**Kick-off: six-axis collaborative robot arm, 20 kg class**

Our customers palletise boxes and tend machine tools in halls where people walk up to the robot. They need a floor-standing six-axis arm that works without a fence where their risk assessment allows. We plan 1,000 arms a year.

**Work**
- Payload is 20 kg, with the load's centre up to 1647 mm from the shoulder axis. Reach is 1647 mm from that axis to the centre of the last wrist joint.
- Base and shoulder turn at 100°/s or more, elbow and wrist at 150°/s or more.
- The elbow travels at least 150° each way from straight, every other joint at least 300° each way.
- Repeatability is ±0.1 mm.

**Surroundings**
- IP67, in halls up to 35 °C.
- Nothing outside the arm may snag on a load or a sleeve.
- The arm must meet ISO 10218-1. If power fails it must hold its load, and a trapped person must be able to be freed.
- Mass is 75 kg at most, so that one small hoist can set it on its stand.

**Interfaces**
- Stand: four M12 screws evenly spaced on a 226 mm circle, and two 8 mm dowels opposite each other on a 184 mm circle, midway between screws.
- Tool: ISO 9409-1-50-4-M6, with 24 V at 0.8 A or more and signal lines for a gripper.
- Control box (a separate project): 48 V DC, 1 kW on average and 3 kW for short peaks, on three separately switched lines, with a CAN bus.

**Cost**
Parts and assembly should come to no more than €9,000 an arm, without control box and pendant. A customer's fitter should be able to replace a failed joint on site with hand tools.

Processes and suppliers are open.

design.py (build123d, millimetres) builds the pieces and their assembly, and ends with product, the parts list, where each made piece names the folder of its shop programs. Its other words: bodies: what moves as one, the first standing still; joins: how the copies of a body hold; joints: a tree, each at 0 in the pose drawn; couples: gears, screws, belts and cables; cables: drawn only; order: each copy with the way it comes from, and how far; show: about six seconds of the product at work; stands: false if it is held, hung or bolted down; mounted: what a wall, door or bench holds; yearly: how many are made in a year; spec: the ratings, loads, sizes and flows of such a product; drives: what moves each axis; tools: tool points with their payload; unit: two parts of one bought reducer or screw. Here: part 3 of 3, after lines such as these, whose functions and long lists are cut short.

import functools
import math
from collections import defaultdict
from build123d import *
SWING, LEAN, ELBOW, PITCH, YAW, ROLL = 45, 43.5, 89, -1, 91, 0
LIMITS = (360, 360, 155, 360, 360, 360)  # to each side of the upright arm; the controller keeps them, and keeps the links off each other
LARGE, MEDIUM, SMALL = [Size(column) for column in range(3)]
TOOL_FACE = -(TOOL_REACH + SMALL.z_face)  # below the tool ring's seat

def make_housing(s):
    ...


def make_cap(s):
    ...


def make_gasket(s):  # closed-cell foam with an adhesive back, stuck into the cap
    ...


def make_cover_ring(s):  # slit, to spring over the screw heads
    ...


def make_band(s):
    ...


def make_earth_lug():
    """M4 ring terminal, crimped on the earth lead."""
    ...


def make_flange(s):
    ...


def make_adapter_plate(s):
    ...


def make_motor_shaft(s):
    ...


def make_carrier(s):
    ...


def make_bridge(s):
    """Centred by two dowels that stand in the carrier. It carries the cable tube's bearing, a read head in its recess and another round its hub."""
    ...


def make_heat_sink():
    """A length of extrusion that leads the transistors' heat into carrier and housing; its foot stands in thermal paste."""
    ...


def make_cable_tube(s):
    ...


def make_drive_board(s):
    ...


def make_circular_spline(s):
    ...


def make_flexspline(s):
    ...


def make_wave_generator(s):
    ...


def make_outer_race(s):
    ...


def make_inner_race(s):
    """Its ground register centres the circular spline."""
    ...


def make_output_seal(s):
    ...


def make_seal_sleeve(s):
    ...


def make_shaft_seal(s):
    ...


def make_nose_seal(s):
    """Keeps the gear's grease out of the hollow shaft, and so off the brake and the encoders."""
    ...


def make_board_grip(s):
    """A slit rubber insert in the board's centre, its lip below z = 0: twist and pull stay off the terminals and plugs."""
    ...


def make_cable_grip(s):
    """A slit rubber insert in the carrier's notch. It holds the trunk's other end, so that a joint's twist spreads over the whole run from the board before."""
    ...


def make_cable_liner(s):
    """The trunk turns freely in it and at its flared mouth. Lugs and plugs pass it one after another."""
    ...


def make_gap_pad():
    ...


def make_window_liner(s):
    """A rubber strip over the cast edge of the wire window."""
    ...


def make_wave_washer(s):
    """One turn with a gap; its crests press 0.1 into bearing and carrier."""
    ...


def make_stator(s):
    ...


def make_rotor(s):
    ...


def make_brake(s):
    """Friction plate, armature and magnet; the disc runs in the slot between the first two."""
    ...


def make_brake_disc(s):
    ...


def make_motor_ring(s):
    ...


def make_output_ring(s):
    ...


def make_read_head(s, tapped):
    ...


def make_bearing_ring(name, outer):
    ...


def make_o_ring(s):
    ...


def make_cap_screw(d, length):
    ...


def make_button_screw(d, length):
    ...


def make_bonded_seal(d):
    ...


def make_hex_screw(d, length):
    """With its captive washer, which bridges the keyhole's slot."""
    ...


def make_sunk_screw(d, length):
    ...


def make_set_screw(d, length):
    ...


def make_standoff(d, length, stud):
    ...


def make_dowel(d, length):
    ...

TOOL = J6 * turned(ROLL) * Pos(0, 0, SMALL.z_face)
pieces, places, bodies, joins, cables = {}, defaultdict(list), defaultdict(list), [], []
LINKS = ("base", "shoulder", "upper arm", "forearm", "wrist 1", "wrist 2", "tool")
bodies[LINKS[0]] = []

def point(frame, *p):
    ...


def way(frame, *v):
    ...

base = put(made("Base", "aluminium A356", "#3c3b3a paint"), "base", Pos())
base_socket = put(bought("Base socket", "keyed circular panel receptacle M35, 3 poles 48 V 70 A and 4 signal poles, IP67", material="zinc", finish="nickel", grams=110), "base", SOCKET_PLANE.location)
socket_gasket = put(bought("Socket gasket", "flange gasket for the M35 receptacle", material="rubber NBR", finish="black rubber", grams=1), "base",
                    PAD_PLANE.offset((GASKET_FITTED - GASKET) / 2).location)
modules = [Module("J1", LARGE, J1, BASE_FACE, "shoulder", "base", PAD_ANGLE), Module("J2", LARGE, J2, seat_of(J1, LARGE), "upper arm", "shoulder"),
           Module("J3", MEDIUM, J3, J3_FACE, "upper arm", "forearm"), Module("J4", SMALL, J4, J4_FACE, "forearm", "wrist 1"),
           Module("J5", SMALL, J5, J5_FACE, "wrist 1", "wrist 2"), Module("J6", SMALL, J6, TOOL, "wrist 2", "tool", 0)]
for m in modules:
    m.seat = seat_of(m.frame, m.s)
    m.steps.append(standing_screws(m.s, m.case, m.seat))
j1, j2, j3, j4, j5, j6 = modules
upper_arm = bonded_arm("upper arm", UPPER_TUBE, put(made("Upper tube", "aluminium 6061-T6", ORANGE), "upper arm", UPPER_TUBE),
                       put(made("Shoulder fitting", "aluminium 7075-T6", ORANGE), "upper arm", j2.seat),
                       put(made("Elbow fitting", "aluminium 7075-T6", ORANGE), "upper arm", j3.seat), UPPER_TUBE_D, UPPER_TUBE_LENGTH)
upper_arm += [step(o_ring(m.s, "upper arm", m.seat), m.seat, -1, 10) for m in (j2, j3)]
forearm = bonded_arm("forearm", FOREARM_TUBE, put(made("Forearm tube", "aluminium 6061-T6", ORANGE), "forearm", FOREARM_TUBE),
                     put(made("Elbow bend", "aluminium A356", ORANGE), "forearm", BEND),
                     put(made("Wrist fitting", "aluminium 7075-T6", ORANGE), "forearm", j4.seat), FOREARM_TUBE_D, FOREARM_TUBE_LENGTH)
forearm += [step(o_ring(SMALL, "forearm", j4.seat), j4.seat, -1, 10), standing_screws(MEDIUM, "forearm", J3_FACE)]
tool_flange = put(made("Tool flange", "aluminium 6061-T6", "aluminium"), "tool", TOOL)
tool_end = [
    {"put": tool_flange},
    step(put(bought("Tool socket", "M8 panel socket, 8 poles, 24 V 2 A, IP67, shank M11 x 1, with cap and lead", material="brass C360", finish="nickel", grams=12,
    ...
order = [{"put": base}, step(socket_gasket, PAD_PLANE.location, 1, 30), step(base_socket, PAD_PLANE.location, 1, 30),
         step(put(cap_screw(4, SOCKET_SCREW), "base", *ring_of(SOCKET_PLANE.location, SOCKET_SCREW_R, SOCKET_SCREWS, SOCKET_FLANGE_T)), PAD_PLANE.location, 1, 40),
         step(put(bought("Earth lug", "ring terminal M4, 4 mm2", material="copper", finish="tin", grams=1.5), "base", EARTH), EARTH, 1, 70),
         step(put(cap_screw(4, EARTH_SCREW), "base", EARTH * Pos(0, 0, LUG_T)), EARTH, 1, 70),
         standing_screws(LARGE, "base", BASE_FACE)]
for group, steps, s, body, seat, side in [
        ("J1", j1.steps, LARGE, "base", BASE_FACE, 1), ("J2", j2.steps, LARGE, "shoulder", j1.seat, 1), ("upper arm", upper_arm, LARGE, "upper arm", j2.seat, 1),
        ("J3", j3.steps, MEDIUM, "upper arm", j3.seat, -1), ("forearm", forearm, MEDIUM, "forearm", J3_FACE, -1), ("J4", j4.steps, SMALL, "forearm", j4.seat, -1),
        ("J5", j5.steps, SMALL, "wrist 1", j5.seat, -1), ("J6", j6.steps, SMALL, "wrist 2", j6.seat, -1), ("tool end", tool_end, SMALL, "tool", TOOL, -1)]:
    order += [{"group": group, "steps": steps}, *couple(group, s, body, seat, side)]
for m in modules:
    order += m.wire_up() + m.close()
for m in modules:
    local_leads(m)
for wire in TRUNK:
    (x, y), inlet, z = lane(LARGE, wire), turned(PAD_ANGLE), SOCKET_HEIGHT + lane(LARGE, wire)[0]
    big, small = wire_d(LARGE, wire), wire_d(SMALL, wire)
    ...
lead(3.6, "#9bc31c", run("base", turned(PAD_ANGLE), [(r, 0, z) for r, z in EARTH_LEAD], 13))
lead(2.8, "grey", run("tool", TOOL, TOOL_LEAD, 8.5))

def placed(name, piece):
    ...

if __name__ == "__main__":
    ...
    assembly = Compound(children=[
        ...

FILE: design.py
        *placed("Earth lug", make_earth_lug()),  # Earth lug
        *placed("Bonded seal M4", make_bonded_seal(4)),  # Bonded seal M4
        *placed("Bonded seal M3", make_bonded_seal(3)),  # Bonded seal M3
        *placed("Large housing", make_housing(LARGE)),  # Large housing
        *placed("Large window liner", make_window_liner(LARGE)),  # Large window liner
        *placed("Large stator", make_stator(LARGE)),  # Large stator
        *placed("Large rotor", make_rotor(LARGE)),  # Large rotor
        *placed("Large motor shaft", make_motor_shaft(LARGE)),  # Large motor shaft
        *placed("Large adapter plate", make_adapter_plate(LARGE)),  # Large adapter plate
        *placed("Large shaft seal", make_shaft_seal(LARGE)),  # Large shaft seal
        *placed("Large wave washer", make_wave_washer(LARGE)),  # Large wave washer
        *placed("Large carrier", make_carrier(LARGE)),  # Large carrier
        *placed("Large O-ring", make_o_ring(LARGE)),  # Large O-ring
        *placed("Large flexspline", make_flexspline(LARGE)),  # Large flexspline
        *placed("Large wave generator", make_wave_generator(LARGE)),  # Large wave generator
        *placed("Large circular spline", make_circular_spline(LARGE)),  # Large circular spline
        *placed("Large roller bearing outer ring", make_outer_race(LARGE)),  # Large roller bearing outer ring
        *placed("Large roller bearing inner ring", make_inner_race(LARGE)),  # Large roller bearing inner ring
        *placed("Large output seal", make_output_seal(LARGE)),  # Large output seal
        *placed("Large output flange", make_flange(LARGE)),  # Large output flange
        *placed("Large cable tube", make_cable_tube(LARGE)),  # Large cable tube
        *placed("Large nose seal", make_nose_seal(LARGE)),  # Large nose seal
        *placed("Large cable grip", make_cable_grip(LARGE)),  # Large cable grip
        *placed("Large cable liner", make_cable_liner(LARGE)),  # Large cable liner
        *placed("Large seal sleeve", make_seal_sleeve(LARGE)),  # Large seal sleeve
        *placed("Large board grip", make_board_grip(LARGE)),  # Large board grip
        *placed("Large brake", make_brake(LARGE)),  # Large brake
        *placed("Large brake disc", make_brake_disc(LARGE)),  # Large brake disc
        *placed("Large motor encoder ring", make_motor_ring(LARGE)),  # Large motor encoder ring
        *placed("Large output encoder ring", make_output_ring(LARGE)),  # Large output encoder ring
        *placed("Large motor read head", make_read_head(LARGE, tapped=True)),  # Large motor read head
        *placed("Large output read head", make_read_head(LARGE, tapped=False)),  # Large output read head
        *placed("Large encoder bridge", make_bridge(LARGE)),  # Large encoder bridge
        *placed("Large drive board", make_drive_board(LARGE)),  # Large drive board
        *placed("Heat sink", make_heat_sink()),  # Heat sink
        *placed("Gap pad", make_gap_pad()),  # Gap pad
        *placed("Large cover ring", make_cover_ring(LARGE)),  # Large cover ring
        *placed("Large seam band", make_band(LARGE)),  # Large seam band
        *placed("Large cap gasket", make_gasket(LARGE)),  # Large cap gasket
        *placed("Large cap", make_cap(LARGE)),  # Large cap
        *placed("Medium housing", make_housing(MEDIUM)),  # Medium housing
        *placed("Medium window liner", make_window_liner(MEDIUM)),  # Medium window liner
        *placed("Medium stator", make_stator(MEDIUM)),  # Medium stator

        *placed("Medium rotor", make_rotor(MEDIUM)),  # Medium rotor
        *placed("Medium motor shaft", make_motor_shaft(MEDIUM)),  # Medium motor shaft
        *placed("Medium adapter plate", make_adapter_plate(MEDIUM)),  # Medium adapter plate
        *placed("Medium shaft seal", make_shaft_seal(MEDIUM)),  # Medium shaft seal
        *placed("Medium wave washer", make_wave_washer(MEDIUM)),  # Medium wave washer
        *placed("Medium carrier", make_carrier(MEDIUM)),  # Medium carrier
        *placed("Medium O-ring", make_o_ring(MEDIUM)),  # Medium O-ring
        *placed("Medium flexspline", make_flexspline(MEDIUM)),  # Medium flexspline
        *placed("Medium wave generator", make_wave_generator(MEDIUM)),  # Medium wave generator
        *placed("Medium circular spline", make_circular_spline(MEDIUM)),  # Medium circular spline
        *placed("Medium roller bearing outer ring", make_outer_race(MEDIUM)),  # Medium roller bearing outer ring
        *placed("Medium roller bearing inner ring", make_inner_race(MEDIUM)),  # Medium roller bearing inner ring
        *placed("Medium output seal", make_output_seal(MEDIUM)),  # Medium output seal
        *placed("Medium output flange", make_flange(MEDIUM)),  # Medium output flange
        *placed("Medium cable tube", make_cable_tube(MEDIUM)),  # Medium cable tube
        *placed("Medium nose seal", make_nose_seal(MEDIUM)),  # Medium nose seal
        *placed("Medium cable grip", make_cable_grip(MEDIUM)),  # Medium cable grip
        *placed("Medium cable liner", make_cable_liner(MEDIUM)),  # Medium cable liner
        *placed("Medium seal sleeve", make_seal_sleeve(MEDIUM)),  # Medium seal sleeve
        *placed("Medium board grip", make_board_grip(MEDIUM)),  # Medium board grip
        *placed("Medium brake", make_brake(MEDIUM)),  # Medium brake
        *placed("Medium brake disc", make_brake_disc(MEDIUM)),  # Medium brake disc
        *placed("Medium motor encoder ring", make_motor_ring(MEDIUM)),  # Medium motor encoder ring
        *placed("Medium output encoder ring", make_output_ring(MEDIUM)),  # Medium output encoder ring
        *placed("Medium encoder bridge", make_bridge(MEDIUM)),  # Medium encoder bridge
        *placed("Medium cover ring", make_cover_ring(MEDIUM)),  # Medium cover ring
        *placed("Medium seam band", make_band(MEDIUM)),  # Medium seam band
        *placed("Medium cap gasket", make_gasket(MEDIUM)),  # Medium cap gasket
        *placed("Medium cap", make_cap(MEDIUM)),  # Medium cap
        *placed("Small housing", make_housing(SMALL)),  # Small housing
        *placed("Small window liner", make_window_liner(SMALL)),  # Small window liner
        *placed("Small stator", make_stator(SMALL)),  # Small stator
        *placed("Small rotor", make_rotor(SMALL)),  # Small rotor
        *placed("Small motor shaft", make_motor_shaft(SMALL)),  # Small motor shaft
        *placed("Small adapter plate", make_adapter_plate(SMALL)),  # Small adapter plate
        *placed("Small shaft seal", make_shaft_seal(SMALL)),  # Small shaft seal
        *placed("Small wave washer", make_wave_washer(SMALL)),  # Small wave washer
        *placed("Small carrier", make_carrier(SMALL)),  # Small carrier
        *placed("Small O-ring", make_o_ring(SMALL)),  # Small O-ring
        *placed("Small flexspline", make_flexspline(SMALL)),  # Small flexspline
        *placed("Small wave generator", make_wave_generator(SMALL)),  # Small wave generator
        *placed("Small circular spline", make_circular_spline(SMALL)),  # Small circular spline
        *placed("Small roller bearing outer ring", make_outer_race(SMALL)),  # Small roller bearing outer ring
        *placed("Small roller bearing inner ring", make_inner_race(SMALL)),  # Small roller bearing inner ring
        *placed("Small output seal", make_output_seal(SMALL)),  # Small output seal
        *placed("Small output flange", make_flange(SMALL)),  # Small output flange
        *placed("Small cable tube", make_cable_tube(SMALL)),  # Small cable tube
        *placed("Small nose seal", make_nose_seal(SMALL)),  # Small nose seal
        *placed("Small cable grip", make_cable_grip(SMALL)),  # Small cable grip
        *placed("Small cable liner", make_cable_liner(SMALL)),  # Small cable liner
        *placed("Small seal sleeve", make_seal_sleeve(SMALL)),  # Small seal sleeve
        *placed("Small board grip", make_board_grip(SMALL)),  # Small board grip
        *placed("Small brake", make_brake(SMALL)),  # Small brake
        *placed("Small brake disc", make_brake_disc(SMALL)),  # Small brake disc
        *placed("Small motor encoder ring", make_motor_ring(SMALL)),  # Small motor encoder ring
        *placed("Small output encoder ring", make_output_ring(SMALL)),  # Small output encoder ring
        *placed("Small motor read head", make_read_head(SMALL, tapped=True)),  # Small motor read head
        *placed("Small output read head", make_read_head(SMALL, tapped=False)),  # Small output read head
        *placed("Small encoder bridge", make_bridge(SMALL)),  # Small encoder bridge
        *placed("Small drive board", make_drive_board(SMALL)),  # Small drive board
        *placed("Small cover ring", make_cover_ring(SMALL)),  # Small cover ring
        *placed("Small seam band", make_band(SMALL)),  # Small seam band
        *placed("Small cap gasket", make_gasket(SMALL)),  # Small cap gasket
        *placed("Small cap", make_cap(SMALL)),  # Small cap
        *placed("Bearing 6801 inner ring", make_bearing_ring("6801", outer=False)),  # Bearing 6801 inner ring
        *placed("Bearing 6801 outer ring", make_bearing_ring("6801", outer=True)),  # Bearing 6801 outer ring
        *placed("Bearing 6804 inner ring", make_bearing_ring("6804", outer=False)),  # Bearing 6804 inner ring
        *placed("Bearing 6804 outer ring", make_bearing_ring("6804", outer=True)),  # Bearing 6804 outer ring
        *placed("Bearing 6805 inner ring", make_bearing_ring("6805", outer=False)),  # Bearing 6805 inner ring
        *placed("Bearing 6805 outer ring", make_bearing_ring("6805", outer=True)),  # Bearing 6805 outer ring
        *placed("Bearing 6807 inner ring", make_bearing_ring("6807", outer=False)),  # Bearing 6807 inner ring
        *placed("Bearing 6807 outer ring", make_bearing_ring("6807", outer=True)),  # Bearing 6807 outer ring
        *placed("Bearing 6808 inner ring", make_bearing_ring("6808", outer=False)),  # Bearing 6808 inner ring
        *placed("Bearing 6808 outer ring", make_bearing_ring("6808", outer=True)),  # Bearing 6808 outer ring
        *placed("Button screw M3x8", make_button_screw(3, 8)),  # Button screw M3x8
        *placed("Button screw M4x10", make_button_screw(4, 10)),  # Button screw M4x10
        *placed("Cap screw M2.5x10", make_cap_screw(2.5, 10)),  # Cap screw M2.5x10
        *placed("Cap screw M2.5x12", make_cap_screw(2.5, 12)),  # Cap screw M2.5x12
        *placed("Cap screw M2x8", make_cap_screw(2, 8)),  # Cap screw M2x8
        *placed("Cap screw M3x12", make_cap_screw(3, 12)),  # Cap screw M3x12
        *placed("Cap screw M3x16", make_cap_screw(3, 16)),  # Cap screw M3x16
        *placed("Cap screw M3x25", make_cap_screw(3, 25)),  # Cap screw M3x25
        *placed("Cap screw M3x30", make_cap_screw(3, 30)),  # Cap screw M3x30
        *placed("Cap screw M4x10", make_cap_screw(4, 10)),  # Cap screw M4x10
        *placed("Cap screw M4x16", make_cap_screw(4, 16)),  # Cap screw M4x16
        *placed("Cap screw M4x25", make_cap_screw(4, 25)),  # Cap screw M4x25
        *placed("Cap screw M4x55", make_cap_screw(4, 55)),  # Cap screw M4x55
        *placed("Cap screw M4x8", make_cap_screw(4, 8)),  # Cap screw M4x8
        *placed("Cap screw M5x35", make_cap_screw(5, 35)),  # Cap screw M5x35
        *placed("Cap screw M5x45", make_cap_screw(5, 45)),  # Cap screw M5x45
        *placed("Cap screw M6x45", make_cap_screw(6, 45)),  # Cap screw M6x45
        *placed("Cap screw M6x55", make_cap_screw(6, 55)),  # Cap screw M6x55
        *placed("Countersunk screw M3x12", make_sunk_screw(3, 12)),  # Countersunk screw M3x12
        *placed("Coupling screw M4x12", make_hex_screw(4, 12)),  # Coupling screw M4x12
        *placed("Coupling screw M5x16", make_hex_screw(5, 16)),  # Coupling screw M5x16
        *placed("Coupling screw M6x20", make_hex_screw(6, 20)),  # Coupling screw M6x20
        *placed("Dowel 3x14", make_dowel(3, 14)),  # Dowel 3x14
        *placed("Dowel 3x32", make_dowel(3, 32)),  # Dowel 3x32
        *placed("Dowel 4x22", make_dowel(4, 22)),  # Dowel 4x22
        *placed("Dowel 4x40", make_dowel(4, 40)),  # Dowel 4x40
        *placed("Position screw M2x4", make_set_screw(2, 4)),  # Position screw M2x4
        *placed("Position screw M3x6", make_set_screw(3, 6)),  # Position screw M3x6
        *placed("Standoff M3x10", make_standoff(3, 10, 6)),  # Standoff M3x10
        *placed("Standoff M3x12", make_standoff(3, 12, 6)),  # Standoff M3x12
        *placed("Standoff M3x22", make_standoff(3, 22, 6)),  # Standoff M3x22
        *placed("Standoff M4x18", make_standoff(4, 18, 8)),  # Standoff M4x18
        *placed("Standoff M4x30", make_standoff(4, 30, 6)),  # Standoff M4x30
        *placed("Standoff M4x65", make_standoff(4, 65, 6)),  # Standoff M4x65
        *placed("Standoff M4x70", make_standoff(4, 70, 6)),  # Standoff M4x70
    ])

product = {
    "name": "Collaborative robot arm",
    "yearly": 1000,
    "pieces": pieces,
    "bodies": dict(bodies),
    "joins": joins,
    "joints": [
        *[{"name": m.name, "type": "hinge", "on": on, "moves": moves, "at": point(m.frame, 0, 0, m.s.z_race + m.s.race_w / 2), "axis": way(m.frame, 0, 0, 1),
           "range": [-limit - angle, limit - angle]} for m, on, moves, limit, angle in zip(modules, LINKS, LINKS[1:], LIMITS, (SWING, -LEAN, ELBOW, PITCH, YAW, ROLL))],
        *[{"name": m.rotor, "type": "hinge", "on": m.case, "moves": m.rotor, "at": point(m.frame, 0, 0, m.s.z_rotor), "axis": way(m.frame, 0, 0, 1)} for m in modules]],
    # The flexspline stands and the circular spline turns: ratio + 1, in the rotor's own sense. At J1 and J2 it is the housing that moves. The teeth are left off
    "couples": [{"follows": m.rotor, "drive": m.name, "ratio": (m.s.ratio + 1) * (-1 if m in (j1, j2) else 1), "unit": True,
                 "between": [*m.wave, *(m.flexspline if m in (j1, j2) else m.spline)]} for m in modules],
    "drives": [{"joint": m.name, "by": [*m.stator, *m.magnets], "rated": m.s.rated, "peak": m.s.peak, "speed": m.s.speed, "brake": True} for m in modules],
    # The rating is for a load whose centre lies within the reach; for one further out, the load diagram keeps J2 at its rated torque:
    # 19.8 kg at 1685 mm, where the stretched wrist puts the tool face, and 18.7 kg at 100 mm beyond that.
    "tools": [{"on": tool_flange[0], "at": point(TOOL, 0, 0, TOOL_FACE), "payload_kg": 20}],
    # Supply: the control box gives three separate 48 V lines over one return, by the base socket. Each has its own breaker or fuse in the box.
    #   Power, 21 A in use and 62 A at the peak, feeds the bridges and the tool board. The braking resistor lies on the arm's side of the contactors and holds it under 54 V.
    #   Control, fused 1 A, damped and clamped on each drive, feeds its converters: 12 V for the gate drivers, and from that 3.3 V 0.3 A for each of the two channels.
    #   Brake, fused 2 A, feeds the six coils alone (1.3 A); the box drops it to 24 V to hold them open.
    # Stop: the buttons on pendant and box start a braking ramp, and safety relays open all three lines in two channels within 1 s, whatever the drives do.
    #   A turning motor can feed only the power line, so the gate drivers and the coils go dead; either open line alone closes the brakes.
    #   In a power cut the box's battery feeds all three lines until the drives have braked the arm to rest, within the same 1 s.
    # Limits: each drive has two processors, each with its own rail, clock, CAN node and encoder. Both read the phase currents, check position, speed and torque, and compare.
    #   The controller stops the joint by the drivers' RUN and the brake's Q7; the monitor by their supply, Q8, and the brake's return, Q10. Each way is tried at every start.
    # Heat: an NTC at the bridge and one in the winding (white pair to plug J13). The current is lowered from 90 C and 110 C, and the joint stopped at 100 C and 130 C.
    #   At rated torque the large bridge stands about 70 K over the stator's sleeve, and 30 K when it holds the full load.
    #   With a bridge at 85 C the controller rests the arm on its brakes, until that bridge is back at 75 C.
    # To free a person: with the power line open, a hold-to-run key on the box feeds control and brake from its battery; the joint chosen opens, damped by its shorted winding.
    #   For J2 and J3 the battery can feed the power line too, and the drive then moves the joint slowly, up or down as the rescuer chooses.
    # Earth: the green and yellow lead from the socket to its own screw in the base.
    # Trunk, from board to board (socket, J1 to J6, tool board): red and black, and the blue signal cable with CAN pair, control line and brake line.
    #   All are torsion-rated robot cores in FEP. They lie loose in the PTFE liners, and are gripped only at the board before a joint and at the carrier beyond it.
    #   A full turn spreads over 300 at J1, 245 at J2, 1080 at J3, 145 at J4 and J5, and 195 at J6; the trunk is a wear part, and is changed through the caps and seams.
    #   As far as J3 it has 6 mm2, with ring lugs on 85 A terminals: M4 for 48 V and M5 for the return, so that they can't be swapped.
    #   From J3 on it has AWG 16 behind fuse F1, 15 A, on 17.5 A terminals; the controller holds the wrist's draw under that. At J1 and J2 this outlet stays free.
    # Motors: three phase leads to their own board: 6 mm2 and 70 A peak at J1 and J2, 4 mm2 and 53 A at J3, on 85 A terminals; 1 mm2 and 14 A in the wrist, on 17.5 A terminals.
    #   J2 holds the full load at full reach with 34 A. A drive learns the order of its phases from the motor's encoder when it is run in.
    # Brakes: grey pair to plug J6, switched by Q7, 0.2 to 0.3 A; a 30 V clamp lets the coil drop out at once.
    # Encoders: black leads to plugs J7 (motor, the controller's) and J8 (output, the monitor's). Both are absolute, and the output's counts the joint's turns without power.
    #   J7 has six poles and J8 seven, with a second return, so that neither lead fits the other's plug.
    # Tool board: its own 2 A fuse; 24 V 1 A from its converter, whose current limit guards the socket; two inputs, two outputs and two analogue inputs, by the grey lead.
    "cables": cables,
    # At each seam the trunk is drawn through the open liner, window and notch before the twist, ends on. It is connected under the open caps, and the grips go on last.
    "order": order,
    "show": [
        {"move": {"J2": 80, "J3": 10, "J4": 45, "J6": -180}, "seconds": 1.6},
        {"move": {"J2": 55, "J3": 5, "J4": 15}, "seconds": 0.7},
        {"move": {"J1": 110, "J2": 60, "J3": -15, "J4": 0, "J5": -45, "J6": 30}, "seconds": 1.6},
        {"move": {"J2": 90, "J3": -20, "J4": 25, "J5": 0, "J6": 180}, "seconds": 1.2},
        {"move": {"J1": 0, "J2": 0, "J3": 0, "J4": 0, "J5": 0, "J6": 0}, "seconds": 1.6}],
    "stands": False,
    "mounted": base,  # by four M12 and two dowels, which belong to the stand
    "spec": {"grams": 64000, "volts": 48, "watts": 1000, "ip": 67, "mates": [[tool_flange[0], "PCD 50"]],
             "loads": [{"on": tool_flange[0], "newtons": 200, "way": [0, 0, -1], "at": point(TOOL, 0, 0, TOOL_FACE)}]},
}
